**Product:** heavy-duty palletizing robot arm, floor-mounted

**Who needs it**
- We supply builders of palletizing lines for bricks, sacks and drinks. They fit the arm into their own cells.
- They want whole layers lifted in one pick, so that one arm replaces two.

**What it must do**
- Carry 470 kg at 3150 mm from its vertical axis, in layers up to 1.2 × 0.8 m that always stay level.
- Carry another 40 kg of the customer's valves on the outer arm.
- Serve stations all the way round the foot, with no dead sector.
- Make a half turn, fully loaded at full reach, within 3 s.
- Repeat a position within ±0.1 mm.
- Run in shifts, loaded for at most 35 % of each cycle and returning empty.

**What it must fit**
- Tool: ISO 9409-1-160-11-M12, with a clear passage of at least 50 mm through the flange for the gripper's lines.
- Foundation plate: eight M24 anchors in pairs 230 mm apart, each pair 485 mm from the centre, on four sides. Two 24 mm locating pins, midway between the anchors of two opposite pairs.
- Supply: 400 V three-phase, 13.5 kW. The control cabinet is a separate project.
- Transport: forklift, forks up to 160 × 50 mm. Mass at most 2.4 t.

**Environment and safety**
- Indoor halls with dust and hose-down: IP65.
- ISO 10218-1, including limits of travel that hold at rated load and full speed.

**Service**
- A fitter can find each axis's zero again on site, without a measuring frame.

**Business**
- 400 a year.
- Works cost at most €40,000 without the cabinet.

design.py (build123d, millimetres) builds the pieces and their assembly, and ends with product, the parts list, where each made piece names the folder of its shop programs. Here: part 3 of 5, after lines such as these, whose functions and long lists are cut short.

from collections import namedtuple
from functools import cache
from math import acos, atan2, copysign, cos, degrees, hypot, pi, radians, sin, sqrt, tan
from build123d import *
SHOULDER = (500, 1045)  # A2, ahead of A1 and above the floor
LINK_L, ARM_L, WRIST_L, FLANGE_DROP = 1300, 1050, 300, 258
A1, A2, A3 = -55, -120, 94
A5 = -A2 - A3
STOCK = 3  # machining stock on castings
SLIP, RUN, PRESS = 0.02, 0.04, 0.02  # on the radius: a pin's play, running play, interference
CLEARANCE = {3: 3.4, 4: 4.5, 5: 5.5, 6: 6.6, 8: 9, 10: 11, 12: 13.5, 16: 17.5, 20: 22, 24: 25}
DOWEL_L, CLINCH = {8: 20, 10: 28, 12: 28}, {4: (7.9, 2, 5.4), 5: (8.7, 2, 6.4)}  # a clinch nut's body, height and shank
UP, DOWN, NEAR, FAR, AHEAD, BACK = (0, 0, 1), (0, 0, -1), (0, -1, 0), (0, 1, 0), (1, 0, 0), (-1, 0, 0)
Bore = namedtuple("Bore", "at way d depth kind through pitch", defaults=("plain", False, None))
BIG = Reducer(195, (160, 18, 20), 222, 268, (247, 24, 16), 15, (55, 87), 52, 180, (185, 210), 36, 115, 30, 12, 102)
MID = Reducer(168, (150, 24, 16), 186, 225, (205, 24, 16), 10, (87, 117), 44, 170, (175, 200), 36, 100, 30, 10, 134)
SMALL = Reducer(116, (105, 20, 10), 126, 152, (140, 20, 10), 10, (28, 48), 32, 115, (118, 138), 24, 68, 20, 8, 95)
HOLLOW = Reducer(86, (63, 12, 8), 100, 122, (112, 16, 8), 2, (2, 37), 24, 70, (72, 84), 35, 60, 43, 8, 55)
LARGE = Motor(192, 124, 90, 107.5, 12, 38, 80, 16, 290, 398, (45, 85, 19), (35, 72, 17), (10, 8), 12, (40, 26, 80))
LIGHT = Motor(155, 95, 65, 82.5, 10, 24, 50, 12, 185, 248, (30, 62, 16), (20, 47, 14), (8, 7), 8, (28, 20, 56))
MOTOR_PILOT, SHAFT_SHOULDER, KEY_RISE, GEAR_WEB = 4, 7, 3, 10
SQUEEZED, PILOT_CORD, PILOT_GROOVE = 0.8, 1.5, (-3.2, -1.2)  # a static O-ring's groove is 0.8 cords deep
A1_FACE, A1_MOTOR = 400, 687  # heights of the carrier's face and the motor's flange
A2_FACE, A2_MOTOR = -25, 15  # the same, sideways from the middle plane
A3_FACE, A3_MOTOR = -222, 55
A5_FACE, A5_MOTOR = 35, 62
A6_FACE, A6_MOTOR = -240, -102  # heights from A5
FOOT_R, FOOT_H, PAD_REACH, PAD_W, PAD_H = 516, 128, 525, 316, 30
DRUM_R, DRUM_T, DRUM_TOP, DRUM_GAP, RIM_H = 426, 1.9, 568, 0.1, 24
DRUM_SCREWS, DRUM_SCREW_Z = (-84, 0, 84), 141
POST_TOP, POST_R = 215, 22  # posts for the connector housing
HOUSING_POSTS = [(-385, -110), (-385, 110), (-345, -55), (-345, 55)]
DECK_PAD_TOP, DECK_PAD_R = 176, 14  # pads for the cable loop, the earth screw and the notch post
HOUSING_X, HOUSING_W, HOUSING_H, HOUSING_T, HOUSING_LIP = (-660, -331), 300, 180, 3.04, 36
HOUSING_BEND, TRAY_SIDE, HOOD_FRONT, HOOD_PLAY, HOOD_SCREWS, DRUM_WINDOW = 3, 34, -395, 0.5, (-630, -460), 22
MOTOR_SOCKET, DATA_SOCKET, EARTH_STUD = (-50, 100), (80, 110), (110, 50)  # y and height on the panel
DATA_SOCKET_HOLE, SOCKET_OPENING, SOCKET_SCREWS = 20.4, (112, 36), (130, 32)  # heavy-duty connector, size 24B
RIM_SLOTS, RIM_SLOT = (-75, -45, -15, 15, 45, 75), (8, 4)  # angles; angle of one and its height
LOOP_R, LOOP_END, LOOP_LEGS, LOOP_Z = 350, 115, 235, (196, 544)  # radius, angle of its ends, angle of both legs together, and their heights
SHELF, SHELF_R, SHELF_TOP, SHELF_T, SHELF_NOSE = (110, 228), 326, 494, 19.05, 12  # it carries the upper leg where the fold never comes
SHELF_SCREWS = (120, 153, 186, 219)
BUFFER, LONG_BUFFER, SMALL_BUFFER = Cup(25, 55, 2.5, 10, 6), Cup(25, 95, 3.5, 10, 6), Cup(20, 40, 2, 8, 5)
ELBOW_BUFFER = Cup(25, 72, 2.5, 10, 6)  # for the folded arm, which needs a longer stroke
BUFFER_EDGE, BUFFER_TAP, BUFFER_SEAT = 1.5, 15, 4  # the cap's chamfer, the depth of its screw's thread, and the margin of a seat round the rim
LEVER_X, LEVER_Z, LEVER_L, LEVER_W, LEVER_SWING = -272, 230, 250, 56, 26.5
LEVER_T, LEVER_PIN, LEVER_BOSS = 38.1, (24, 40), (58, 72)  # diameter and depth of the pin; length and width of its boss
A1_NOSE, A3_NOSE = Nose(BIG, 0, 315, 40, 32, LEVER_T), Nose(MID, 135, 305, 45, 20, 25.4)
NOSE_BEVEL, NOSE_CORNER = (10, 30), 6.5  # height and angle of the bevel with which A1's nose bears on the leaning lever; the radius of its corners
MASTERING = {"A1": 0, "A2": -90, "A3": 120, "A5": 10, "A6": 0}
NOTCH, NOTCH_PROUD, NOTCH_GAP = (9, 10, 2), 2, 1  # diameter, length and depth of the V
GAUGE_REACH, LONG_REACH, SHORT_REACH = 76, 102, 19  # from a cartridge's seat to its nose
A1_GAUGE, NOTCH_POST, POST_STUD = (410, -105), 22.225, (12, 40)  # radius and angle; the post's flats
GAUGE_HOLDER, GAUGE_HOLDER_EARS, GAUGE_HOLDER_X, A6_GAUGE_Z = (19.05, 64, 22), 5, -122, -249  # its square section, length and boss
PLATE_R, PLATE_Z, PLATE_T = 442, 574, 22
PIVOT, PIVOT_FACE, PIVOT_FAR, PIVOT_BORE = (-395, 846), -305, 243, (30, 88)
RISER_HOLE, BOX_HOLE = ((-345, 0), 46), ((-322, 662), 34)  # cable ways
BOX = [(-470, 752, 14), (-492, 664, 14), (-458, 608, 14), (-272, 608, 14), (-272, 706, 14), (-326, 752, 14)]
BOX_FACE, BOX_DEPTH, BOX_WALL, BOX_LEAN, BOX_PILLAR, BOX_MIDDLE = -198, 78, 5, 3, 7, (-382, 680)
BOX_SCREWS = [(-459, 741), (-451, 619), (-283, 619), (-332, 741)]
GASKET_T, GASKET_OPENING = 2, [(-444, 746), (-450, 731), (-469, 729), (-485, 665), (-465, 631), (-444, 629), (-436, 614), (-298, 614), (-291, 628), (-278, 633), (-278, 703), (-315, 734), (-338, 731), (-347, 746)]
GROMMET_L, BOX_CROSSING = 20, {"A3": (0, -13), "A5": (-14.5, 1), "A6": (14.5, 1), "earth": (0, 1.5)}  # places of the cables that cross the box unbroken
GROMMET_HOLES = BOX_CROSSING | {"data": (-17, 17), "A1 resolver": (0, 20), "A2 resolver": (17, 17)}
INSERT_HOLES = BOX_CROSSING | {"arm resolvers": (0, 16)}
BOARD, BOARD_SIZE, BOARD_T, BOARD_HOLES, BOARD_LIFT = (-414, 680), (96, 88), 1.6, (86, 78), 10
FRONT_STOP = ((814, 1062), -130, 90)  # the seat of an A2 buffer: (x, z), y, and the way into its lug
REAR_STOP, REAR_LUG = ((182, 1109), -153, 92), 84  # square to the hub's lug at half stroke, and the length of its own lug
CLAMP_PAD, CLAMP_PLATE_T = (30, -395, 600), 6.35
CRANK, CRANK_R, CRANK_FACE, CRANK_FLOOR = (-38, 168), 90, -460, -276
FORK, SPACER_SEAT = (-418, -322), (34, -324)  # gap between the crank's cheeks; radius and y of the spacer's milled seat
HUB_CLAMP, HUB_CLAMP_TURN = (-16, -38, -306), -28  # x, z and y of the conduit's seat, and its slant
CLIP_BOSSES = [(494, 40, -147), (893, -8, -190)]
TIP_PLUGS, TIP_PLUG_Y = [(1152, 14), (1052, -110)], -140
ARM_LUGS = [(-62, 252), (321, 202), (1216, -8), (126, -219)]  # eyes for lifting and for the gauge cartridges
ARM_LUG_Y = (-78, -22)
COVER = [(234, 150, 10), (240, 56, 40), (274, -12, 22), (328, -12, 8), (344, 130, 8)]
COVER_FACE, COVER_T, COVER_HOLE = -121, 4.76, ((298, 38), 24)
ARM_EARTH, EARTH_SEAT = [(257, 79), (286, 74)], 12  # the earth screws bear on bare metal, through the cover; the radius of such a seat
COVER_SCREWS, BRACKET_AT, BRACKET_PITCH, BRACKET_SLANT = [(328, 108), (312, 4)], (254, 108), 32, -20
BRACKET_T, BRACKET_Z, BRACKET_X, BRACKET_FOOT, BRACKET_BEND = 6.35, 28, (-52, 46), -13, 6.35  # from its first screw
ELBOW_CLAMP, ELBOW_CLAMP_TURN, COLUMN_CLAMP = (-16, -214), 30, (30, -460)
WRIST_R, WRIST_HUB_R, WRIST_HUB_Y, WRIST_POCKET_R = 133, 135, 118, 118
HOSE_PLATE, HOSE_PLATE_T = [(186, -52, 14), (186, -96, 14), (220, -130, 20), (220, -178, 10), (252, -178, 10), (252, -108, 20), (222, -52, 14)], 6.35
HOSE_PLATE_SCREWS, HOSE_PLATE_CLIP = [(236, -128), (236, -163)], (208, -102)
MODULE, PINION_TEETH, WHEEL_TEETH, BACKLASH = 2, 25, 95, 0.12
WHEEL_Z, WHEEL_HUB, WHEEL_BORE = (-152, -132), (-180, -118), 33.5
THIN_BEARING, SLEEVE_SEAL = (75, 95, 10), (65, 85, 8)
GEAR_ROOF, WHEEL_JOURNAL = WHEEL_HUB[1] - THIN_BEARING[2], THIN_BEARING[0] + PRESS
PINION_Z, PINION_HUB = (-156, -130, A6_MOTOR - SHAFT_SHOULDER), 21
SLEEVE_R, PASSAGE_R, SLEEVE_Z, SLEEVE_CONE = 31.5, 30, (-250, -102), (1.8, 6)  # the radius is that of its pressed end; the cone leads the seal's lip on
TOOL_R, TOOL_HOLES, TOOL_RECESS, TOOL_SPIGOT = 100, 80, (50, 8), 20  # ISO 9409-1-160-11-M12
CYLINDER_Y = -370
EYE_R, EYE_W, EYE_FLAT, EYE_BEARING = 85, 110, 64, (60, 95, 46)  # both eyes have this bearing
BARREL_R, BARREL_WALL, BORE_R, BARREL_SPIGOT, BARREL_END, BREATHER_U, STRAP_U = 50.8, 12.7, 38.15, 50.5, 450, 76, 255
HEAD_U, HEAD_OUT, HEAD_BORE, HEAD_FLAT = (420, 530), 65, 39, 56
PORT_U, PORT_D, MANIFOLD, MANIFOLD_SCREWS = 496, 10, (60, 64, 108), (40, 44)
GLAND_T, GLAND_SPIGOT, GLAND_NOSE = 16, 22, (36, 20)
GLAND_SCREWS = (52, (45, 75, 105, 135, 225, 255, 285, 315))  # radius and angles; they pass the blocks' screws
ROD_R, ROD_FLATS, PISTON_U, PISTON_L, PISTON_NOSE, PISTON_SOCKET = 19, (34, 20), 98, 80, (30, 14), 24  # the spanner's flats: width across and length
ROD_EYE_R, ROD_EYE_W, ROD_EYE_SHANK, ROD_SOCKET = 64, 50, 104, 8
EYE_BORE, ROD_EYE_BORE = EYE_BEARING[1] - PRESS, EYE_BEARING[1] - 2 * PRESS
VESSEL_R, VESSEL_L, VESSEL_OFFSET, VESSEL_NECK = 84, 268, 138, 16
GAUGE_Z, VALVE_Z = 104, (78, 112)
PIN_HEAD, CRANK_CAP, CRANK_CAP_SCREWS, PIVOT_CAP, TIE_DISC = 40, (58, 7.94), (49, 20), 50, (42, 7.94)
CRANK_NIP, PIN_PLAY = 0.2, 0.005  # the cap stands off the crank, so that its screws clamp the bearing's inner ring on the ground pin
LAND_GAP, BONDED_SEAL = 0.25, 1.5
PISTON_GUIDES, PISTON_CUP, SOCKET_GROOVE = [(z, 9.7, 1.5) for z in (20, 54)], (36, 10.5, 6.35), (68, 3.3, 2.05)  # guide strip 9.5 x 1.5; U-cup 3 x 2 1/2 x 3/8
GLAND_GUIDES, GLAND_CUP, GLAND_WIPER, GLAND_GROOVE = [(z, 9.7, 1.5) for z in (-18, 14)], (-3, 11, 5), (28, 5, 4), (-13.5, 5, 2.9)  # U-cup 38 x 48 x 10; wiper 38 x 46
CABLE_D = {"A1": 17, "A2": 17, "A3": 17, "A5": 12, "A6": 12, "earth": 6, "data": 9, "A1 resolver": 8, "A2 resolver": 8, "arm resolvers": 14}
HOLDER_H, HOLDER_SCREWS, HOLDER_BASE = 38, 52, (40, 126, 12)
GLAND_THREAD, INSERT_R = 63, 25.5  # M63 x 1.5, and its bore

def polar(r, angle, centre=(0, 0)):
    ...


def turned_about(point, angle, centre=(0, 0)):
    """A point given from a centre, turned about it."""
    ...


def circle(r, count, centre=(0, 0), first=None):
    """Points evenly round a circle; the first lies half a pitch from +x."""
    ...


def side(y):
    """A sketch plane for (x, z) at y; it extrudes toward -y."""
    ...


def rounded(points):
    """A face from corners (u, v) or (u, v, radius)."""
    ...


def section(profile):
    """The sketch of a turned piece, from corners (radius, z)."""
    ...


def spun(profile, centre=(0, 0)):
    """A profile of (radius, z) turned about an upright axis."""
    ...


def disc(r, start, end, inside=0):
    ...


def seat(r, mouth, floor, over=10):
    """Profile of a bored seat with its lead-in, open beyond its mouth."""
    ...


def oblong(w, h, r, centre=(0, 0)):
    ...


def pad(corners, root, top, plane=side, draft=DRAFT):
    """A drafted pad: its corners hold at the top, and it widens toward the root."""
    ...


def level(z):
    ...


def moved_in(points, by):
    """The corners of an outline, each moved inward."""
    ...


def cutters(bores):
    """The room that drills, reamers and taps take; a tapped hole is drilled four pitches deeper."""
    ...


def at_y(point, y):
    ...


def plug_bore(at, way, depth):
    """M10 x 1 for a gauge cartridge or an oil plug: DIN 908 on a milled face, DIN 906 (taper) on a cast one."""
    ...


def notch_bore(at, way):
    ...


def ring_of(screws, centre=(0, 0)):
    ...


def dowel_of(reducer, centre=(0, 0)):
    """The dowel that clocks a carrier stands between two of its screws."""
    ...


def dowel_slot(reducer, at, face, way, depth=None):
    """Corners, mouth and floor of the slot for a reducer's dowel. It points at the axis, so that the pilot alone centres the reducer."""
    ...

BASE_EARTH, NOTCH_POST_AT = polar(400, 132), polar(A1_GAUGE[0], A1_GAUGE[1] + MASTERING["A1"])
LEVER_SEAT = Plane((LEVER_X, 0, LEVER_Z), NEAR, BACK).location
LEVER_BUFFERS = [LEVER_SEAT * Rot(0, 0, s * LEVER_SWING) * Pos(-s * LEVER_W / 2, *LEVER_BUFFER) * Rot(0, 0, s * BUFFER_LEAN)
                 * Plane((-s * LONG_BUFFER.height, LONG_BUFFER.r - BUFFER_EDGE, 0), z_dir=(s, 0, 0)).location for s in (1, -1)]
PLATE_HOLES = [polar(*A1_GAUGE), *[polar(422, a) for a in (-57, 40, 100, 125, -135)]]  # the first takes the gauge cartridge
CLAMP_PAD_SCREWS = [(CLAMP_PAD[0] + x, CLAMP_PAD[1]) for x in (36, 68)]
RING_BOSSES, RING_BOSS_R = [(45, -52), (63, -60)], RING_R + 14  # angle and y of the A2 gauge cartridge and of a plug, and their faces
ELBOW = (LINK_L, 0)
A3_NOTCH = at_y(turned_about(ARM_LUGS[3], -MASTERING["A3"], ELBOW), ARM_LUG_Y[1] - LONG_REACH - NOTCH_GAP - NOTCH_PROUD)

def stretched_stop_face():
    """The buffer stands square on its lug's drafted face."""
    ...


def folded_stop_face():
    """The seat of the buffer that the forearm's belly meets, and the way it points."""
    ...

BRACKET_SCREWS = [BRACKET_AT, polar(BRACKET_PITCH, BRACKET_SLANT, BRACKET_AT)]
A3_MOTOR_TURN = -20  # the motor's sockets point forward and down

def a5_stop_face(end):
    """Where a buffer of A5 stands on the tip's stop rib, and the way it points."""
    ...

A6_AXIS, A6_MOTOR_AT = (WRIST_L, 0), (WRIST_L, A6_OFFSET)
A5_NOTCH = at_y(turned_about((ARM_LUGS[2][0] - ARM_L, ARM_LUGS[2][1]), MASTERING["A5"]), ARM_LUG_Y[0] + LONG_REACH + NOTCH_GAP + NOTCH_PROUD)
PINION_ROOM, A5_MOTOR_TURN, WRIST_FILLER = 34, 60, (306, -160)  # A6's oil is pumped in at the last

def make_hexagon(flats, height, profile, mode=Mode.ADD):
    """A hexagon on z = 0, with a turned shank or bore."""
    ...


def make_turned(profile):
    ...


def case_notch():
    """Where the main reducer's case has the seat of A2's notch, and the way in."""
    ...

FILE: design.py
# ================================================================ axis 6
def gear_outline(teeth):
    """Involute teeth of 20 degrees, the first on +x."""
    pitch = MODULE * teeth / 2
    base, tip, root = pitch * cos(radians(20)), pitch + MODULE, pitch - 1.25 * MODULE
    involute = lambda r: degrees(tan(acos(base / r)) - acos(base / r))
    half = lambda r: degrees((pi * MODULE / 2 - BACKLASH) / 2 / pitch) + involute(pitch) - involute(r)
    start = max(base + 0.1, root + 0.4 * MODULE)
    flank = [(r, half(r)) for r in (start + (tip - start) * k / 4 for k in range(5))]
    foot = (root, half(start) + degrees(0.2 * MODULE / root))
    edges = []
    for k in range(teeth):
        at = lambda p, s, k=k: polar(p[0], 360 * k / teeth + s * p[1])
        edges += [Edge.make_line(at(foot, -1), at(flank[0], -1)), Edge.make_spline([at(p, -1) for p in flank]), Edge.make_line(at(flank[-1], -1), at(flank[-1], 1)),
                  Edge.make_spline([at(p, 1) for p in flank[::-1]]), Edge.make_line(at(flank[0], 1), at(foot, 1)), Edge.make_line(at(foot, 1), at(foot, -1, k + 1))]
    return Face(Wire(edges))


def pinion_profile(tip):
    low, shoulder, top = PINION_Z
    bore = LIGHT.shaft / 2 + SLIP
    return [(bore + 0.5, low), (tip, low), (tip, shoulder), (PINION_HUB, shoulder), (PINION_HUB, top - 1), (PINION_HUB - 1, top), (bore + 0.5, top), (bore, top - 0.5), (bore, low + 0.5)]


def make_pinion():
    low, shoulder, top = PINION_Z
    with BuildPart() as pinion:
        revolve(section(pinion_profile(PINION_HUB + 1)), Axis.Z)
        extrude(level(low) * (gear_outline(PINION_TEETH) - Face(Wire.make_circle(PINION_HUB - 1))), shoulder - low, dir=UP)
        with BuildSketch(level(low)):
            with Locations((LIGHT.shaft / 2, 0)):
                Rectangle(2 * (KEY_RISE + 0.3), LIGHT.key[0])  # DIN 6885 keyway
        extrude(amount=top - low, mode=Mode.SUBTRACT)
    return pinion.part


def wheel_profile(tip):
    hub, (low, high), (bottom, top) = WHEEL_JOURNAL / 2, WHEEL_Z, WHEEL_HUB
    sun = A6_FACE + HOLLOW.gears[1]
    return [(WHEEL_BORE, bottom), (hub - 0.5, bottom), (hub, bottom + 0.5), (hub, sun), (40, sun), (40, low - 1), (41, low), (tip, low), (tip, high), (41, high), (40, high + 1),
            (40, GEAR_ROOF), (hub, GEAR_ROOF), (hub, top - 0.5), (hub - 0.5, top), (WHEEL_BORE, top)]


def make_centre_gear():
    with BuildPart() as wheel:
        revolve(section(wheel_profile(80)), Axis.Z)
        extrude(level(WHEEL_Z[0]) * (gear_outline(WHEEL_TEETH) - Face(Wire.make_circle(79))), WHEEL_Z[1] - WHEEL_Z[0], dir=UP)
    return wheel.part


FLANGE_SLOT = dowel_slot(HOLLOW, dowel_of(HOLLOW), -FLANGE_DROP, 1, FLANGE_DROP + A6_FACE + 0.5)
A6_NOTCH = (*polar(TOOL_R, 180 - MASTERING["A6"]), A6_GAUGE_Z), (*polar(-1, 180 - MASTERING["A6"]), 0)


def tool_flange_profile():
    face, floor, spigot = -FLANGE_DROP, TOOL_RECESS[1] - FLANGE_DROP, A6_FACE + TOOL_SPIGOT
    pilot, recess = HOLLOW.hole - SLIP, TOOL_RECESS[0]
    return [(SLEEVE_R, floor), (recess, floor), (recess, face + 1), (recess + 1, face), (TOOL_R - 1, face), (TOOL_R, face + 1), (TOOL_R, A6_FACE - 1), (TOOL_R - 1, A6_FACE), (pilot, A6_FACE),
            (pilot, spigot - 0.5), (pilot - 0.5, spigot), (SLEEVE_R + 0.5, spigot), (SLEEVE_R, spigot - 0.5)]


def tool_flange_bores():
    face, thick, holes = -FLANGE_DROP, FLANGE_DROP + A6_FACE, circle(TOOL_HOLES, 12, first=0)
    return [*[Bore((*p, face), UP, CLEARANCE[8], thick, through=True) for p in ring_of(HOLLOW.inner)],
            *[Bore((*p, face), UP, 15, 9, "flat") for p in ring_of(HOLLOW.inner)],
            Bore((*holes[0], face), UP, 12, thick, "ream", True),
            *[Bore((*p, face), UP, 12, thick, "tap", True) for p in holes[1:]], notch_bore(*A6_NOTCH)]


def make_tool_flange():
    """ISO 9409-1-160-11-M12."""
    with BuildPart() as flange:
        revolve(section(tool_flange_profile()), Axis.Z)
        add([pad(*FLANGE_SLOT, level, 0), *cutters(tool_flange_bores())], mode=Mode.SUBTRACT)
    return flange.part


def sleeve_outside():
    """The pressed end, the shoulder that stops it on the flange, the seal's track and its cone."""
    r, track, (low, high), shoulder = SLEEVE_R + PRESS, SLEEVE_SEAL[0] / 2, SLEEVE_Z, A6_FACE + TOOL_SPIGOT
    return [(r - 0.25, low), (r, low + 1), (r, shoulder), (track, shoulder), (track, high - SLEEVE_CONE[1]), (track - SLEEVE_CONE[0], high)]


def make_sleeve():
    with BuildPart() as sleeve:
        revolve(section([(PASSAGE_R, SLEEVE_Z[0]), *sleeve_outside(), (PASSAGE_R, SLEEVE_Z[1])]), Axis.Z)
    return sleeve.part


# ================================================================ counterbalance
CRANK_AT = turned_about(CRANK, -A2, SHOULDER)
PIN_DISTANCE = hypot(CRANK_AT[0] - PIVOT[0], CRANK_AT[1] - PIVOT[1])
ROD_U = (PISTON_U + PISTON_L - PISTON_SOCKET, PIN_DISTANCE - ROD_EYE_SHANK + ROD_SOCKET)
ROD_L = round(ROD_U[1] - ROD_U[0], 1)
CLIP_GROOVE = (49.25, 3.15)  # DIN 472, 95 x 3
TIE_ROD_L, CUFF_L, LIP_BITE = 520, 16, 0.4  # each lip of a seal is drawn this far into its face


def make_circlip():
    with BuildPart() as clip:
        revolve(section(disc(CLIP_GROOVE[0], 0, 3, 43)), Axis.Z, 340)
    return clip.part


def rear_eye_profile():
    half, bore, race, mouth = EYE_W / 2, EYE_BORE / 2, EYE_BEARING[2] / 2, PIVOT_CAP + 2
    clip = race + CLIP_GROOVE[1]
    return [(bore - 4, -half), (EYE_R - 2, -half), (EYE_R, 2 - half), (EYE_R, half - 2), (EYE_R - 2, half), (mouth + 1, half), (mouth, half - 1), (mouth, race + 10), (bore + 1, race + 10), (bore, race + 9),
            (bore, clip), (CLIP_GROOVE[0], clip), (CLIP_GROOVE[0], race), (bore, race), (bore, -race), (bore - 4, -race)]


def make_rear_eye():
    """The bearing housing; its flat closes the barrel."""
    with BuildPart() as eye:
        revolve(section(rear_eye_profile()), Axis.Z)
        split(bisect_by=Plane.YZ.offset(EYE_FLAT), keep=Keep.BOTTOM)
    return eye.part


def barrel_bores():
    return [plug_bore((-BARREL_R, 0, BREATHER_U), AHEAD, BARREL_WALL + 1)]


def barrel_bore():
    return [(BORE_R, EYE_FLAT), (BORE_R, BARREL_END - 2), (BORE_R + 0.3, BARREL_END)]


def barrel_spigot():
    """Ground true to the bore, so that the head and its gland stand in line with it."""
    return [(BARREL_SPIGOT, HEAD_U[0]), (BARREL_SPIGOT, BARREL_END - 1), (BARREL_SPIGOT - 0.15, BARREL_END)]


def make_barrel():
    with BuildPart() as barrel:
        revolve(section([*barrel_bore(), *barrel_spigot()[::-1], (BARREL_R, HEAD_U[0]), (BARREL_R, EYE_FLAT)]), Axis.Z)
        add(cutters(barrel_bores()), mode=Mode.SUBTRACT)
    return barrel.part


def head_profile():
    """The bore narrows to the barrel's in a cone of 7 degrees, which leads the piston's seal in."""
    (rear, front), socket = HEAD_U, BARREL_SPIGOT + SLIP
    return [(BORE_R + 0.1, BARREL_END), (socket, BARREL_END), (socket, rear + 0.5), (socket + 0.5, rear), (socket + 5, rear), (HEAD_OUT, rear + 14), (HEAD_OUT, front - 1), (HEAD_OUT - 1, front),
            (HEAD_BORE + 1, front), (HEAD_BORE, front - 3), (HEAD_BORE, BARREL_END + 6)]


def gland_screws():
    return [polar(GLAND_SCREWS[0], a) for a in GLAND_SCREWS[1]]


def manifold_screws(centre=(0, 0)):
    return [p[:2] for p in oblong(*MANIFOLD_SCREWS, 0, centre)]


def head_bores():
    return [*[Bore((*p, HEAD_U[1]), DOWN, 10, 22, "tap") for p in gland_screws()],
            *[Bore((s * HEAD_FLAT, 0, PORT_U), (-s, 0, 0), PORT_D, HEAD_FLAT - HEAD_BORE + 1, through=True) for s in (-1, 1)],
            *[Bore((s * HEAD_FLAT, y, u), (-s, 0, 0), 8, 14, "tap") for s in (-1, 1) for u, y in manifold_screws((PORT_U, 0))]]


def make_cylinder_head():
    with BuildPart() as head:
        revolve(section(head_profile()), Axis.Z)
        with Locations(*[(s * (HEAD_FLAT + 10), 0, PORT_U + 10) for s in (-1, 1)]):
            Box(20, 2 * HEAD_OUT, MANIFOLD[0] + 24, mode=Mode.SUBTRACT)
        add(cutters(head_bores()), mode=Mode.SUBTRACT)
    return head.part


def grooved(r, groove, way, gap=0):
    """Corners of a groove in a face of radius r, rising; way is -1 on a shaft and 1 in a bore, and the lands stand back by the gap."""
    low, width, depth = groove
    land, floor = r + way * gap, r + way * depth
    return [(land, low), (floor, low), (floor, low + width), (land, low + width)]

def gland_grooves():
    """From the oil outward: guide ring, U-cup, guide ring and wiper."""
    return [grooved(ROD_R, groove, 1, LAND_GAP) for groove in sorted([*GLAND_GUIDES, GLAND_CUP, GLAND_WIPER])]


def gland_profile():
    spigot, bore, (nose, length) = HEAD_BORE - SLIP, ROD_R + LAND_GAP, GLAND_NOSE
    top, inside = GLAND_T + length, [corner for groove in gland_grooves() for corner in groove]
    return [(bore + 1, -GLAND_SPIGOT), (spigot - 1, -GLAND_SPIGOT), (spigot, 1 - GLAND_SPIGOT), *grooved(spigot, GLAND_GROOVE, -1), (spigot, 0), (HEAD_OUT, 0), (HEAD_OUT, GLAND_T - 1), (HEAD_OUT - 1, GLAND_T),
            (nose, GLAND_T), (nose, top - 1), (nose - 1, top), (bore + 1, top), (bore, top - 1), *inside[::-1], (bore, 1 - GLAND_SPIGOT)]


def gland_bores():
    return [Bore((*p, GLAND_T), DOWN, CLEARANCE[10], GLAND_T, through=True) for p in gland_screws()]


def make_gland():
    with BuildPart() as gland:
        revolve(section(gland_profile()), Axis.Z)
        add(cutters(gland_bores()), mode=Mode.SUBTRACT)
    return gland.part


def piston_grooves():
    return [grooved(BORE_R, groove, -1, LAND_GAP) for groove in sorted([*PISTON_GUIDES, PISTON_CUP])]


def piston_profile():
    """The O-ring in the socket seals on the rod's outside, with the fit's 0.02 as its only gap."""
    r, (nose, length), socket, floor = BORE_R - LAND_GAP, PISTON_NOSE, ROD_R + SLIP, PISTON_L - PISTON_SOCKET
    return [(16, 0), (nose, 0), (nose, length), (r - 1, length), (r, length + 1), *[corner for groove in piston_grooves() for corner in groove], (r, PISTON_L - 1), (r - 1, PISTON_L),
            (socket + 0.5, PISTON_L), (socket, PISTON_L - 0.5), *grooved(socket, SOCKET_GROOVE, 1)[::-1], (socket, floor), (CLEARANCE[20] / 2, floor), (CLEARANCE[20] / 2, 21), (16, 21)]


def make_piston():
    return make_turned(piston_profile())


def make_guide_ring(r, width, depth, way):
    """A strip of bronze-filled PTFE, laid round the floor of its groove."""
    with BuildPart() as ring:
        revolve(section(disc(r + way * RUN, 0.1, width - 0.1, r + way * depth)), Axis.Z, 355)
    return ring.part


def make_u_cup(r, groove, way, toward):
    """A lip seal in its groove; toward is 1 where its lips open along +z."""
    low, width, depth = groove
    heel, across = low + width * (toward < 0), lambda part: r + way * part
    shape = [(0.1, 0), (depth, 0), (depth, 0.5), (depth + LIP_BITE, 0.85), (0.75 * depth, 0.97), (depth / 2, 0.45), (0.25 * depth, 0.97), (-LIP_BITE, 0.85), (0.1, 0.5)]
    return make_turned([(across(part), heel + toward * along * width) for part, along in shape])


def make_wiper():
    low, width, depth = GLAND_WIPER
    return make_turned([(ROD_R + 1, low), (ROD_R + depth, low), (ROD_R + depth, low + width), (ROD_R + LAND_GAP, low + width), (ROD_R + LAND_GAP, low + width + 2), (ROD_R - LIP_BITE, low + width + 1)])


def rod_bores():
    return [Bore((0, 0, 0), UP, 20, 36, "tap"), Bore((0, 0, ROD_L), DOWN, 20, 36, "tap")]


def rod_outside():
    return [(ROD_R - 0.4, 0), (ROD_R, 2.5), (ROD_R, ROD_L - 1.5), (ROD_R - 0.4, ROD_L)]


FLATS_AT = ROD_L - ROD_SOCKET - CUFF_L - 4 - ROD_FLATS[1] / 2  # they never reach the wiper; the bellows' cuff is slid back to bare them


def make_piston_rod():
    with BuildPart() as rod:
        revolve(section([(0, 0), *rod_outside(), (0, ROD_L)]), Axis.Z)
        with Locations(*[(s * (ROD_FLATS[0] + ROD_R) / 2, 0, FLATS_AT) for s in (-1, 1)]):
            Box(ROD_R, 2 * ROD_R, ROD_FLATS[1], mode=Mode.SUBTRACT)
        add(cutters(rod_bores()), mode=Mode.SUBTRACT)
    return rod.part


def rod_eye_outline():
    with BuildSketch() as outline:
        Circle(ROD_EYE_R)
        with Locations((-ROD_EYE_SHANK / 2, 0)):
            Rectangle(ROD_EYE_SHANK, ROD_EYE_W)
        fillet(outline.vertices().filter_by(lambda v: -ROD_EYE_R < v.X < 0 and abs(v.Y) > 1), 25)
    return outline.sketch


def rod_eye_bores():
    return [Bore((-ROD_EYE_SHANK, 0, 0), AHEAD, 2 * ROD_R + 0.1, ROD_SOCKET, "flat"), Bore((ROD_SOCKET - ROD_EYE_SHANK, 0, 0), AHEAD, 20, 32, "tap"),
            plug_bore((ROD_EYE_R, 0, 0), BACK, ROD_EYE_R - ROD_EYE_BORE / 2 + 1)]


def make_rod_eye():
    half, bore = ROD_EYE_W / 2, ROD_EYE_BORE / 2
    with BuildPart() as eye:
        extrude(rod_eye_outline(), half, both=True)
        revolve(section(seat(bore, half, -EYE_BEARING[2] / 2)), Axis.Z, mode=Mode.SUBTRACT)
        Cylinder(bore - 3, ROD_EYE_W, mode=Mode.SUBTRACT)
        add(cutters(rod_eye_bores()), mode=Mode.SUBTRACT)
    return eye.part


PORT_SEAL = (13, 2.5)  # O-ring between a block and the head


def manifold_bores(ports, face):
    """Ways from the head to the accumulator and to the side ports; face is -1 or 1 along y."""
    (length, width, high), vessel = MANIFOLD, VESSEL_OFFSET - HEAD_FLAT
    return [*[Bore((*p, 0), UP, CLEARANCE[8], high, through=True) for p in manifold_screws()],
            Bore((0, 0, 0), UP, PORT_D, vessel + 6), Bore((0, 0, 0), UP, PORT_SEAL[0] + 2 * PORT_SEAL[1], 0.8 * PORT_SEAL[1], "flat"),
            Bore((-length / 2, 0, vessel), AHEAD, 22, 20, "tap", False, 1.5),
            *[Bore((0, face * width / 2, z - HEAD_FLAT), (0, -face, 0), 10, 26, "tap", False, 1) for z in ports]]


def make_manifold(ports, face):
    with BuildPart() as block:
        Box(*MANIFOLD, align=(Align.CENTER, Align.CENTER, Align.MIN))
        add(cutters(manifold_bores(ports, face)), mode=Mode.SUBTRACT)
    return block.part


def make_gauge_block():
    return make_manifold([GAUGE_Z], -1)


def make_valve_block():
    return make_manifold(VALVE_Z, 1)


def pivot_pin_profile():
    """From its head, which lies in the eye, into the column; z points out of the eye's middle."""
    r, race, face = EYE_BEARING[0] / 2 - SLIP, EYE_BEARING[2] / 2, EYE_W / 2
    end = CYLINDER_Y - PIVOT_FACE - PIVOT_BORE[1] + 3
    return [(0, end), (r - 1, end), (r, end + 1), (r, race), (r + 5, race), (r + 5, race + 12), (PIVOT_CAP, race + 12), (PIVOT_CAP, face - 12), (14, face - 4), (0, face - 4)]


def pivot_pin_bores():
    top = EYE_W / 2 - 4
    return [Bore((0, 0, pivot_pin_profile()[0][1]), UP, 16, 36, "tap"), Bore((0, 0, top), DOWN, 10, 10, "tap", False, 1), Bore((0, 0, top), DOWN, 6, top + 3),
            Bore((-EYE_BEARING[0] / 2, 0, 0), AHEAD, 4, EYE_BEARING[0] / 2 - 2)]


def make_pivot_pin():
    with BuildPart() as pin:
        revolve(section(pivot_pin_profile()), Axis.Z)
        add(cutters(pivot_pin_bores()), mode=Mode.SUBTRACT)
    return pin.part


def pivot_spacer_profile():
    return disc(EYE_BEARING[0] / 2 + 5, 0, PIVOT_FACE - CYLINDER_Y - EYE_BEARING[2] / 2, EYE_BEARING[0] / 2 + 0.1)


def make_pivot_spacer():
    return make_turned(pivot_spacer_profile())


def crank_spacer_profile():
    """The crank pin's shoulder clamps the bearing's inner ring against it."""
    return disc(SPACER_SEAT[0], 0, SPACER_SEAT[1] - CYLINDER_Y - EYE_BEARING[2] / 2, EYE_BEARING[0] / 2 + 0.1)


def make_crank_spacer():
    return make_turned(crank_spacer_profile())


def make_round_plate(size, bores):
    with BuildPart() as plate:
        with BuildSketch():
            Circle(size[0])
        extrude(amount=size[1])
        add(cutters(bores), mode=Mode.SUBTRACT)
    return plate.part


def tie_disc_bores():
    return [Bore((0, 0, TIE_DISC[1]), DOWN, CLEARANCE[16], TIE_DISC[1], through=True)]


def make_tie_disc():
    return make_round_plate(TIE_DISC, tie_disc_bores())


def crank_pin_profile():
    """From the cap inward."""
    head, r, top = PIN_HEAD - SLIP, EYE_BEARING[0] / 2 - PIN_PLAY, CRANK_FACE - CRANK_NIP
    cheek, race, end = top - FORK[0], top - CYLINDER_Y + EYE_BEARING[2] / 2, top - CRANK_FLOOR + 2
    return [(0, end), (r - 1, end), (r, end + 1), (r, race), (r + 4, race), (r + 4, cheek), (head - 1, cheek), (head, cheek + 1), (head, -1), (head - 1, 0), (0, 0)]


PIN_SCREWS = circle(CRANK_CAP_SCREWS[1], 3, first=-30)
CAP_HOLES = circle(CRANK_CAP_SCREWS[0], 3, first=-30) + PIN_SCREWS


def crank_pin_bores():
    return [Bore((*p, 0), DOWN, 8, 16, "tap") for p in PIN_SCREWS]


def make_crank_pin():
    with BuildPart() as pin:
        revolve(section(crank_pin_profile()), Axis.Z)
        add(cutters(crank_pin_bores()), mode=Mode.SUBTRACT)
    return pin.part


def crank_cap_bores():
    """Six screws, and three threads for jacking the pin out."""
    thick = CRANK_CAP[1]
    return [*[Bore((*p, thick), DOWN, CLEARANCE[8], thick, through=True) for p in CAP_HOLES], *[Bore((*p, thick), DOWN, 8, thick, "tap", True) for p in circle(CRANK_CAP_SCREWS[0], 3, first=30)]]


def make_crank_cap():
    return make_round_plate(CRANK_CAP, crank_cap_bores())


def make_accumulator():
    """A welded diaphragm accumulator; z points from its port to the cap of its gas valve."""
    r, low, high, wall = VESSEL_R, VESSEL_NECK, VESSEL_NECK + VESSEL_L, 9
    seam = low + 0.6 * VESSEL_L
    with BuildPart() as vessel:
        add(make_hexagon(36, low + 2, disc(11, -13, 1)))
        revolve(section([(0, low), (r, low, r - 12), (r, seam - 2), (r - 1, seam), (r, seam + 2), (r, high, r - 12), (0, high)]), Axis.Z)
        revolve(section([(0, high - 2), (13, high - 2), (13, high + 14, 2), (0, high + 14)]), Axis.Z)
        revolve(section([(0, -13), (5, -13), (5, low + wall), (r - wall, low + wall, r - 13 - wall), (r - wall, high - wall, r - 13 - wall), (0, high - wall)]), Axis.Z, mode=Mode.SUBTRACT)
    return vessel.part


def make_pressure_gauge():
    """A gauge of 63 with a rear stub, its ticks and its hand."""
    with BuildPart() as gauge:
        add(make_hexagon(17, 12, [(0, -8), (5, -8), (5, 12), (31, 12, 2), (31, 34), (34, 34), (34, 42, 2), (29, 42), (29, 38), (0, 38)]))
        with BuildSketch(level(38)):
            with PolarLocations(24, 11, -45, 270, endpoint=True):
                Rectangle(6, 1)
            Rectangle(30, 1.6, rotation=150)
        extrude(amount=0.6)
    return gauge.part


BELLOWS_L = ROD_L + ROD_U[0] - ROD_SOCKET - 2 - HEAD_U[1]
FOLDS, FOLD_DEPTH, BELLOWS_TAPER, BELLOWS_WALL = 10, 21, 18, 4  # 430 of wall for the 315 that it spans at full stroke


def make_bellows():
    """A tapered boot from the gland's rim to its cuff."""
    start, end = GLAND_T + 12, BELLOWS_L - CUFF_L
    crest = lambda k: HEAD_OUT + 2 - BELLOWS_TAPER * k / (2 * FOLDS) - FOLD_DEPTH * (k % 2)
    zigzag = [(crest(k), start + (end - start) * k / (2 * FOLDS)) for k in range(2 * FOLDS + 1)]
    inside = [(HEAD_OUT, 0), (HEAD_OUT, start - 1), *[(r - BELLOWS_WALL, z) for r, z in zigzag[1:]]]
    return make_turned([(HEAD_OUT + 2, 0), *zigzag, *inside[::-1]])


def make_bellows_cuff():
    rim = HEAD_OUT + 2 - BELLOWS_TAPER
    return make_turned([(ROD_R, 0), (rim, 0), (rim, 1.5), (ROD_R + 2, 1.5), (ROD_R + 2, CUFF_L), (ROD_R, CUFF_L)])


# ================================================================ drum and connector housing
TRAY_TOP = POST_TOP + HOUSING_H
WINDOW_Z, SHELF_SCREW_Z = (POST_TOP - 2, TRAY_TOP + HOUSING_T + 3), SHELF_TOP - SHELF_T / 2


def rolled(r, low, high, start, end):
    """A rolled strip of the drum's sheet between two angles."""
    return Rot(0, 0, start) * Solid.revolve(section(disc(r + DRUM_T, low, high, r)), end - start, Axis.Z)


def make_drum_half(window=False):
    with BuildPart() as half:
        add(rolled(DRUM_R, FOOT_H, DRUM_TOP, DRUM_GAP - 90, 90 - DRUM_GAP))
        add(cutters([Bore((*polar(DRUM_R - 1, a), DRUM_SCREW_Z), (*polar(1, a), 0), CLEARANCE[6], 4, through=True) for a in DRUM_SCREWS]), mode=Mode.SUBTRACT)
        if window:
            add(rolled(DRUM_R, *WINDOW_Z, -DRUM_WINDOW, DRUM_WINDOW), mode=Mode.SUBTRACT)
            add(cutters([Bore((*polar(DRUM_R - 1, a - 180), SHELF_SCREW_Z), (*polar(1, a - 180), 0), CLEARANCE[6], 4, through=True) for a in SHELF_SCREWS]), mode=Mode.SUBTRACT)
    return half.part


def make_rear_drum_half():
    """The half that the connector housing passes through."""
    return make_drum_half(True)


def make_drum_rim():
    """The slotted band that stiffens a half's top edge."""
    r, middle, (angle, high) = DRUM_R + DRUM_T, DRUM_TOP - RIM_H / 2, RIM_SLOT
    with BuildPart() as rim:
        add(rolled(r, DRUM_TOP - RIM_H, DRUM_TOP, DRUM_GAP - 90, 90 - DRUM_GAP))
        add([rolled(r, middle - high / 2, middle + high / 2, a - angle / 2, a + angle / 2) for a in RIM_SLOTS], mode=Mode.SUBTRACT)
    return rim.part


def shelf_bores():
    return [Bore((*polar(DRUM_R, a), SHELF_SCREW_Z), (*polar(-1, a), 0), 6, 20, "tap") for a in SHELF_SCREWS]


def shelf_outline():
    return Rot(0, 0, SHELF[0]) * Face.revolve(Edge.make_line((SHELF_R, 0), (DRUM_R, 0)), SHELF[1] - SHELF[0], Axis.Z)


def make_loop_shelf():
    """The cable loop's upper leg slides on it."""
    with BuildPart() as shelf:
        extrude(level(SHELF_TOP) * shelf_outline(), SHELF_T, dir=DOWN)
        fillet(shelf.edges().group_by(Axis.Z)[-1].filter_by(GeomType.LINE), SHELF_NOSE)
        add(cutters(shelf_bores()), mode=Mode.SUBTRACT)
    return shelf.part


def bent(corners, thick, radius):
    """The section of a bent strip from its outer corners; the metal lies to their left."""
    points = [Vector(*p) for p in corners]
    left = [Vector(0, 0, 1).cross((b - a).normalized()) for a, b in zip(points, points[1:])]
    inner = [p + (a + b) * (thick / (1 + a.dot(b))) for p, a, b in zip(points, left[:1] + left, left + left[-1:])]
    mid = lambda k: 0 < k < len(points) - 1
    return rounded([(p.X, p.Y, (radius + thick) * mid(k)) for k, p in enumerate(points)] + [(p.X, p.Y, radius * mid(k)) for k, p in enumerate(inner)][::-1])


HOOD_SCREW_Z = POST_TOP + 20
TRAY_SIDES, TRAY_FLOOR, PANEL_HALF, PANEL_FOOT = (HOUSING_X[0] + 12, HOOD_FRONT), HOUSING_W / 2 - 10, HOUSING_W / 2 - HOOD_PLAY, 10
SOCKET_HOLES = [p[:2] for p in oblong(*SOCKET_SCREWS, 0, MOTOR_SOCKET)]


def make_connector_tray():
    """Floor, two low sides and the panel, which fills the hood."""
    (rear, front), half = HOUSING_X, HOUSING_W / 2
    with BuildPart() as tray:
        extrude(side(TRAY_FLOOR) * bent([(rear, POST_TOP + PANEL_FOOT), (rear, POST_TOP), (front, POST_TOP)], HOUSING_T, HOUSING_BEND), 2 * TRAY_FLOOR, dir=NEAR)
        extrude(Plane.YZ.offset(TRAY_SIDES[0]) * bent([(-half, POST_TOP + TRAY_SIDE), (-half, POST_TOP), (half, POST_TOP), (half, POST_TOP + TRAY_SIDE)], HOUSING_T, HOUSING_BEND), TRAY_SIDES[1] - TRAY_SIDES[0], dir=AHEAD)
        extrude(Plane.YZ.offset(rear) * rounded([(-PANEL_HALF, POST_TOP + PANEL_FOOT), (PANEL_HALF, POST_TOP + PANEL_FOOT), (PANEL_HALF, TRAY_TOP, HOUSING_BEND), (-PANEL_HALF, TRAY_TOP, HOUSING_BEND)]), HOUSING_T, dir=AHEAD)
        with BuildSketch(level(POST_TOP)):
            with Locations(*HOUSING_POSTS):
                Circle(CLEARANCE[8] / 2)
        extrude(amount=HOUSING_T, mode=Mode.SUBTRACT)
        with BuildSketch(side(0)):
            with Locations(*[(x, HOOD_SCREW_Z) for x in HOOD_SCREWS]):
                Circle(CLINCH[5][2] / 2)
        extrude(amount=half, both=True, mode=Mode.SUBTRACT)
        with BuildSketch(Plane.YZ.offset(rear).shift_origin((rear, 0, POST_TOP))):
            with Locations(MOTOR_SOCKET):
                RectangleRounded(*SOCKET_OPENING, 3)
            with Locations(*SOCKET_HOLES):
                Circle(CLINCH[4][2] / 2)
            with Locations(DATA_SOCKET):
                Circle(DATA_SOCKET_HOLE / 2)
            with Locations(EARTH_STUD):
                Circle(CLEARANCE[8] / 2)
        extrude(amount=HOUSING_T, mode=Mode.SUBTRACT)
    return tray.part


HOOD_HALF, HOOD_TOP = HOUSING_W / 2 + HOUSING_T, TRAY_TOP + HOUSING_T + HOOD_PLAY


def make_connector_hood():
    rear = HOUSING_X[0] - HOUSING_LIP
    with BuildPart() as hood:
        extrude(Plane.YZ.offset(rear) * bent([(HOOD_HALF, POST_TOP), (HOOD_HALF, HOOD_TOP), (-HOOD_HALF, HOOD_TOP), (-HOOD_HALF, POST_TOP)], HOUSING_T, HOUSING_BEND), HOOD_FRONT - rear, dir=AHEAD)
        with BuildSketch(side(0)):
            with Locations(*[(x, HOOD_SCREW_Z) for x in HOOD_SCREWS]):
                Circle(CLEARANCE[5] / 2)
        extrude(amount=HOOD_HALF, both=True, mode=Mode.SUBTRACT)
    return hood.part


# ================================================================ converter box and board
def box_outline(inset):
    return [(*p, c[2] - inset) for p, c in zip(moved_in(BOX, BOX_LEAN + inset), BOX)]


def box_skin():
    """Z points away from the column."""
    with BuildPart() as box:
        add(pad(box_outline(0), -STOCK, BOX_DEPTH, level))
        fillet(box.faces().sort_by(Axis.Z)[-1].edges(), 3)
    return box.part


def box_room():
    with BuildPart() as room:
        add(pad(box_outline(BOX_WALL), -STOCK - 1, BOX_DEPTH - BOX_WALL, level))
        for x, y in BOX_SCREWS:  # a pillar in each corner
            corner = x + copysign(BOX_PILLAR, x - BOX_MIDDLE[0]), y + copysign(BOX_PILLAR, y - BOX_MIDDLE[1])
            add(pad(oblong(4 * BOX_PILLAR, 4 * BOX_PILLAR, BOX_PILLAR, corner), BOX_DEPTH, -STOCK - 2, level, 0.5), mode=Mode.SUBTRACT)
    return room.part


def box_bores():
    return [Bore((*p, 0), UP, CLEARANCE[5], BOX_DEPTH, through=True) for p in BOX_SCREWS]


def make_converter_box():
    with BuildPart() as box:
        add(box_skin())
        add(box_room(), mode=Mode.SUBTRACT)
        split(bisect_by=Plane.XY)
        add([spun(disc(GLAND_THREAD / 2 + 0.25, 0, BOX_DEPTH), BOX_HOLE[0]), *cutters(box_bores())], mode=Mode.SUBTRACT)
    return box.part


def make_box_gasket():
    with BuildPart() as gasket:
        with BuildSketch():
            add(rounded(BOX))
            add(rounded(GASKET_OPENING), mode=Mode.SUBTRACT)
            with Locations(*BOX_SCREWS):
                Circle(CLEARANCE[5] / 2, mode=Mode.SUBTRACT)
        extrude(amount=GASKET_T, dir=UP)
    return gasket.part


def make_cable_seal(profile, holes):
    """A split rubber plug that seals and grips each of its cables."""
    with BuildPart() as seal:
        revolve(section(profile), Axis.Z)
        for name, place in holes.items():
            with Locations(place):
                Cylinder(CABLE_D[name] / 2, 2 * GROMMET_L, mode=Mode.SUBTRACT)
    return seal.part


def make_grommet():
    """It closes the box toward the column."""
    r = BOX_HOLE[1] + 1
    return make_cable_seal([(0, -GROMMET_L), (r - 3, -GROMMET_L), (r, 4 - GROMMET_L), (r, 0), (r + 3, 0), (r + 3, 3), (0, 3)], GROMMET_HOLES)


def make_gland_insert():
    """It closes the box toward the conduit."""
    return make_cable_seal(disc(INSERT_R + 1.3, 4 - GROMMET_L, 4), INSERT_HOLES)


def make_converter_board():
    with BuildPart() as board:
        with BuildSketch():
            Rectangle(*BOARD_SIZE)
            with GridLocations(*BOARD_HOLES, 2, 2):
                Circle(1.6, mode=Mode.SUBTRACT)
        extrude(amount=BOARD_T)
    return board.part


# ================================================================ cover and brackets
def make_plate(corners, thick, bores):
    with BuildPart() as plate:
        extrude(rounded(corners), thick, dir=UP)
        add(cutters(bores), mode=Mode.SUBTRACT)
    return plate.part


def plate_bores(thick, d, plain, tapped=()):
    return [*[Bore((*p, thick), DOWN, CLEARANCE[d], thick, through=True) for p in plain], *[Bore((*p, thick), DOWN, 6, thick, "tap", True) for p in tapped]]


def cover_bores():
    return plate_bores(COVER_T, 6, COVER_SCREWS + BRACKET_SCREWS) + [Bore((*p, COVER_T), DOWN, 2 * EARTH_SEAT, COVER_T, through=True) for p in ARM_EARTH]


def make_forearm_cover():
    return make_plate(COVER, COVER_T, cover_bores())


CLAMP_PLATE = [(CLAMP_PAD[0] + x, y, 8) for x, y in ((-22, -525), (22, -525), (30, -440), (82, -412), (82, -380), (-22, -380))]


def clamp_plate_bores():
    return plate_bores(CLAMP_PLATE_T, 8, CLAMP_PAD_SCREWS, [(COLUMN_CLAMP[0], COLUMN_CLAMP[1] + s * HOLDER_SCREWS) for s in (-1, 1)])


def make_clamp_plate():
    return make_plate(CLAMP_PLATE, CLAMP_PLATE_T, clamp_plate_bores())


def hose_plate_bores():
    return plate_bores(HOSE_PLATE_T, 6, HOSE_PLATE_SCREWS, [HOSE_PLATE_CLIP])


def make_hose_plate():
    return make_plate(HOSE_PLATE, HOSE_PLATE_T, hose_plate_bores())


BRACKET_Y = COVER_FACE - COVER_T
BRACKET_END = ELBOW_CLAMP[1] - HOLDER_BASE[1] / 2 - 2


def bracket_bores():
    return [*[Bore((x, BRACKET_Y, 0), NEAR, CLEARANCE[6], BRACKET_T, through=True) for x in (0, BRACKET_PITCH)],
            *[Bore((*turned_about((0, s * HOLDER_SCREWS), ELBOW_CLAMP_TURN, ELBOW_CLAMP), BRACKET_Z), DOWN, 6, BRACKET_T, "tap", True) for s in (-1, 1)]]


def make_elbow_bracket():
    with BuildPart() as bracket:
        extrude(Plane.YZ.offset(BRACKET_X[0]) * bent([(BRACKET_Y, BRACKET_FOOT), (BRACKET_Y, BRACKET_Z), (BRACKET_END, BRACKET_Z)], BRACKET_T, BRACKET_BEND), BRACKET_X[1] - BRACKET_X[0], dir=AHEAD)
        add(cutters(bracket_bores()), mode=Mode.SUBTRACT)
    return bracket.part


# ================================================================ end stops and mastering
def buffer_screw_seat(cup):
    """The height of the counterbore's floor: the screw's head lies just under the cap's face."""
    return cup.height - cup.thread - 0.5


def buffer_profile(cup):
    bore, roof, hole, head, floor = cup.r - cup.wall, cup.height - cup.cap, CLEARANCE[cup.thread] / 2, (cup.thread + 5) / 2, buffer_screw_seat(cup)
    return [(bore, 0), (cup.r, 0), (cup.r, cup.height - BUFFER_EDGE), (cup.r - BUFFER_EDGE, cup.height), (head, cup.height), (head, floor), (hole, floor), (hole, roof), (bore - 1, roof), (bore, roof - 1)]


def make_buffer():
    return make_turned(buffer_profile(BUFFER))


def make_elbow_buffer():
    return make_turned(buffer_profile(ELBOW_BUFFER))


def make_long_buffer():
    return make_turned(buffer_profile(LONG_BUFFER))


def make_wrist_buffer():
    return make_turned(buffer_profile(SMALL_BUFFER))


def lever_bores():
    return [Bore((0, 0, LEVER_T), DOWN, LEVER_PIN[0] + 0.5, LEVER_T, through=True)]


def make_stop_lever():
    half = LEVER_W / 2
    return make_plate([(-half, -half, 20), (half, -half, 20), (half, LEVER_L, 8), (-half, LEVER_L, 8)], LEVER_T, lever_bores())


def screws_about(reducer, count, angle=0):
    """Neighbours among a case's screws, evenly about an angle."""
    r, total, _ = reducer.outer
    return [polar(r, angle + (k + 0.5 - count / 2) * 360 / total) for k in range(count)]


def nose_bores(nose):
    return [Bore((*p, 0), DOWN, CLEARANCE[16], nose.thick, through=True) for p in screws_about(nose.reducer, 4)]


def nose_outline(nose, tooth):
    """A sector that lies on a case's flange, with its tooth on +x; that is given by the corners of one flank."""
    r, span = nose.reducer, 2 * 360 / nose.reducer.outer[1]
    with BuildSketch() as outline:
        add(Rot(0, 0, -span) * Face.revolve(Edge.make_line((r.body + 2, 0), (r.flange, 0)), 2 * span, Axis.Z))
        add(rounded([*[(x, -y, corner) for x, y, corner in tooth], *tooth[::-1]]))
    return outline.sketch


def column_nose_outline():
    nose = A1_NOSE
    with BuildSketch() as outline:
        add(nose_outline(nose, [(nose.reducer.outer[0], nose.root, 0), (nose.reach, nose.tip, 0)]))
        fillet(outline.vertices(), NOSE_CORNER)
    return outline.sketch


def make_column_nose():
    (high, angle), plain = NOSE_BEVEL, A1_NOSE.thick - NOSE_BEVEL[0]
    with BuildPart() as plate:
        extrude(column_nose_outline(), plain, dir=DOWN)
        extrude(plate.faces().sort_by(Axis.Z)[0], high, taper=angle)
        add(cutters(nose_bores(A1_NOSE)), mode=Mode.SUBTRACT)
    return plate.part

def make_forearm_nose():
    nose, r = A3_NOSE, A3_NOSE.reducer
    with BuildPart() as plate:
        extrude(nose_outline(nose, [(r.outer[0], nose.root, 0), (r.flange, nose.root, 0), (nose.reach, nose.tip, 5)]), nose.thick, dir=DOWN)
        add(cutters(nose_bores(nose)), mode=Mode.SUBTRACT)
    return plate.part


def notch_outside():
    r, low = NOTCH[0] / 2 + PRESS / 2, NOTCH_PROUD - NOTCH[1]
    return [(r - 0.2, low), (r, low + 0.8), (r, NOTCH_PROUD)]


def make_reference_notch():
    """A hard plug with a V of 90 degrees along y; the cartridge's pin crosses it along x."""
    deep = NOTCH[2]
    with BuildPart() as notch:
        revolve(section([(0, NOTCH_PROUD - NOTCH[1]), *notch_outside(), (0, NOTCH_PROUD)]), Axis.Z)
        extrude(side(0) * rounded([(-deep, NOTCH_PROUD), (0, NOTCH_PROUD - deep), (deep, NOTCH_PROUD)]), NOTCH[0], both=True, mode=Mode.SUBTRACT)
    return notch.part


NOTCH_POST_L = PLATE_Z + PLATE_T - GAUGE_REACH - NOTCH_GAP - NOTCH_PROUD - DECK_PAD_TOP


def notch_post_bores():
    return [Bore((0, 0, 0), UP, POST_STUD[0], POST_STUD[1] / 2 + 3, "tap"), notch_bore((0, 0, NOTCH_POST_L), DOWN)]


def make_notch_post():
    """It holds A1's notch up under the turntable."""
    with BuildPart() as post:
        with BuildSketch():
            RegularPolygon(NOTCH_POST / 2, 6, major_radius=False)
        extrude(amount=NOTCH_POST_L)
        add(cutters(notch_post_bores()), mode=Mode.SUBTRACT)
    return post.part


GAUGE_HOLDER_TOP, GAUGE_HOLDER_SCREWS = A6_FACE + HOLLOW.seat[0], screws_about(HOLLOW, 2, 180)


def gauge_holder_bores():
    return [*[Bore((*p, GAUGE_HOLDER_TOP - GAUGE_HOLDER_EARS), UP, CLEARANCE[8], GAUGE_HOLDER_EARS, through=True) for p in GAUGE_HOLDER_SCREWS],
            plug_bore((GAUGE_HOLDER_X, 0, A6_GAUGE_Z), AHEAD, GAUGE_HOLDER[0])]


def make_gauge_holder():
    """It hangs under two screws of A6's case, and points the cartridge at the flange's rim."""
    square, length, boss_w = GAUGE_HOLDER
    with BuildPart() as holder:
        for wide, high in ((length, GAUGE_HOLDER_EARS), (boss_w, square)):
            with BuildSketch(level(GAUGE_HOLDER_TOP)):
                with Locations((GAUGE_HOLDER_X + square / 2, 0)):
                    Rectangle(square, wide)
            extrude(amount=-high)
        add(cutters(gauge_holder_bores()), mode=Mode.SUBTRACT)
    return holder.part


# ================================================================ places
TO_NEAR, TO_FAR, OVER = Rot(90, 0, 0), Rot(-90, 0, 0), Rot(180, 0, 0)
BASE, COLUMN = Rot(0, 0, A1), Location()
LINK = Pos(*at_y(SHOULDER, 0)) * Rot(0, A2, 0)
ARM = LINK * Pos(LINK_L, 0, 0) * Rot(0, A3, 0)
WRIST = ARM * Pos(ARM_L, 0, 0) * Rot(0, A5, 0)
TOOL = WRIST * Pos(*A6_AXIS)
SLOPE = degrees(atan2(CRANK_AT[1] - PIVOT[1], CRANK_AT[0] - PIVOT[0]))
CYLINDER = Pos(*at_y(PIVOT, CYLINDER_Y)) * Rot(0, -SLOPE, 0)
ALONG, REAR_EYE, ROD_EYE = CYLINDER * Rot(0, 90, 0), CYLINDER * TO_NEAR, CYLINDER * Pos(PIN_DISTANCE, 0, 0) * TO_NEAR
BLOCKS = [CYLINDER * turn * Pos(PORT_U, 0, HEAD_FLAT) for turn in (Location(), OVER)]
CRANK_END = LINK * Pos(*at_y(CRANK, CRANK_FACE - CRANK_NIP)) * TO_NEAR
PISTON, GLAND = ALONG * Pos(0, 0, PISTON_U), ALONG * Pos(0, 0, HEAD_U[1])
PORTS = [CYLINDER * Pos(PORT_U, -MANIFOLD[1] / 2, z) * TO_NEAR for z in (GAUGE_Z, -VALVE_Z[0], -VALVE_Z[1])]
BOX_SEAT = Pos(0, BOX_FACE, 0) * TO_NEAR
ON_GASKET, GROMMET = BOX_SEAT * Pos(0, 0, SQUEEZED * GASKET_T), BOX_SEAT * Pos(*BOX_HOLE[0])
PANEL = BASE * Plane((HOUSING_X[0], 0, POST_TOP), FAR, AHEAD).location  # z points into the housing

# Each drive: its reducer and motor, where carrier, case and motor stand, and the reach of its input gear.
Drive = namedtuple("Drive", "reducer motor carrier case stator reach")
DRIVES = {"A1": Drive(BIG, LARGE, BASE * Pos(0, 0, A1_FACE), Pos(0, 0, A1_FACE), Pos(0, 0, A1_MOTOR) * Rot(0, 0, 180), A1_MOTOR - A1_FACE - BIG.gears[0]),
          "A2": Drive(BIG, LARGE, Pos(*at_y(SHOULDER, A2_FACE)) * TO_NEAR, LINK * Pos(0, A2_FACE, 0) * TO_NEAR, Pos(*at_y(SHOULDER, A2_MOTOR)) * TO_FAR * Rot(0, 0, 90), A2_MOTOR - A2_FACE + BIG.gears[1]),
          "A3": Drive(MID, LARGE, LINK * Pos(LINK_L, A3_FACE, 0) * TO_FAR, ARM * Pos(0, A3_FACE, 0) * TO_FAR, ARM * Pos(0, A3_MOTOR, 0) * TO_FAR * Rot(0, 0, -A3_MOTOR_TURN), A3_MOTOR - A3_FACE - MID.gears[0]),
          "A5": Drive(SMALL, LIGHT, WRIST * Pos(0, A5_FACE, 0) * TO_NEAR, ARM * Pos(ARM_L, A5_FACE, 0) * TO_NEAR, WRIST * Pos(0, A5_MOTOR, 0) * TO_FAR * Rot(0, 0, -A5_MOTOR_TURN), A5_MOTOR - A5_FACE + SMALL.gears[1]),
          "A6": Drive(HOLLOW, LIGHT, TOOL * Pos(0, 0, A6_FACE), TOOL * Pos(0, 0, A6_FACE), WRIST * Pos(*A6_MOTOR_AT, A6_MOTOR) * Rot(0, 0, 180), None)}
D1, D2, D3, D5, D6 = DRIVES.values()
LOW_DRIVES, LARGE_DRIVES, WRIST_DRIVES = (D1, D2), (D1, D2, D3), (D5, D6)
BRACKET = ARM * Pos(*at_y(BRACKET_AT, 0)) * Rot(0, -BRACKET_SLANT, 0)
HOLDERS = [BASE * Rot(0, 0, LOOP_END - 90) * Pos(0, LOOP_R, DECK_PAD_TOP), Rot(0, 0, LOOP_END - 90) * Pos(0, LOOP_R, PLATE_Z) * OVER, Pos(*COLUMN_CLAMP, CLAMP_PAD[2] + CLAMP_PLATE_T),
           LINK * Pos(HUB_CLAMP[0], HUB_CLAMP[2], HUB_CLAMP[1]) * TO_NEAR * Rot(0, 0, HUB_CLAMP_TURN), BRACKET * Pos(*ELBOW_CLAMP, BRACKET_Z) * Rot(0, 0, ELBOW_CLAMP_TURN)]
CLIPS = [ARM * Pos(x, y, z) * TO_NEAR * Rot(0, 0, turn) for (x, z, y), turn in zip(CLIP_BOSSES, (-22, -12))] + [WRIST * Pos(*at_y(HOSE_PLATE_CLIP, -WRIST_R - HOSE_PLATE_T)) * TO_NEAR * Rot(0, 0, -8)]
LEVER = BASE * LEVER_SEAT * Rot(0, 0, -LEVER_SWING)
NOSES = [D1.case * Pos(0, 0, BIG.seat[0]) * Rot(0, 0, A1_NOSE.angle), D3.case * Pos(0, 0, MID.seat[0]) * Rot(0, 0, -A3_NOSE.angle)]


def facing(frame, at, way):
    """The place of a part whose z points the given way."""
    return frame * Plane(at, z_dir=way).location


def on_ring(frame, points, z, down=False):
    return [frame * Pos(*p, z) * (OVER if down else Location()) for p in points]


def on_side(frame, points, y, turn=TO_NEAR):
    return [frame * Pos(*at_y(p, y)) * turn for p in points]


def in_mouth(frame, at, way):
    """The place of a plug in a hole that runs the given way."""
    return facing(frame, at, -Vector(*way))


def across(frame, at, way, axis, centre=(0, 0, 0)):
    """The place of a notch in its hole, turned so that the joint's motion crosses the V."""
    return frame * Plane(at, Vector(*axis).cross(Vector(*at) - Vector(*centre)), -Vector(*way)).location


FRONT_BUFFER, REAR_BUFFER = (in_mouth(COLUMN, at_y(p, y), at_y(polar(1, a), 0)) for p, y, a in (FRONT_STOP, REAR_STOP))
BUFFERS, FOLDED_BUFFER = [FRONT_BUFFER, facing(LINK, *stretched_stop_face())], facing(LINK, *folded_stop_face())
LONG_BUFFERS, WRIST_BUFFERS = [REAR_BUFFER, *[BASE * seat for seat in LEVER_BUFFERS]], [facing(ARM, *a5_stop_face(end)) for end in (0, 1)]
RING_FITTINGS = [facing(COLUMN, at_y(polar(RING_BOSS_R, a, SHOULDER), y), at_y(polar(1, a), 0)) for a, y in RING_BOSSES]
CARTRIDGES = [Pos(*PLATE_HOLES[0], PLATE_Z + PLATE_T), RING_FITTINGS[0]]
LONG_CARTRIDGES = [*on_side(ARM, ARM_LUGS[3:], ARM_LUG_Y[1], TO_FAR), *on_side(ARM, ARM_LUGS[2:3], ARM_LUG_Y[0])]
SHORT_CARTRIDGE = facing(TOOL, (GAUGE_HOLDER_X, 0, A6_GAUGE_Z), BACK)
NOTCHES = [across(BASE, (*NOTCH_POST_AT, DECK_PAD_TOP + NOTCH_POST_L), DOWN, UP), across(D2.case, *case_notch(), UP), across(LINK, A3_NOTCH, NEAR, FAR, at_y(ELBOW, 0)),
           across(WRIST, A5_NOTCH, FAR, FAR), across(TOOL, *A6_NOTCH, UP)]
OIL_PLUGS = [RING_FITTINGS[1], *on_side(ARM, TIP_PLUGS, TIP_PLUG_Y), *on_side(WRIST, [WRIST_FILLER], -WRIST_R)]
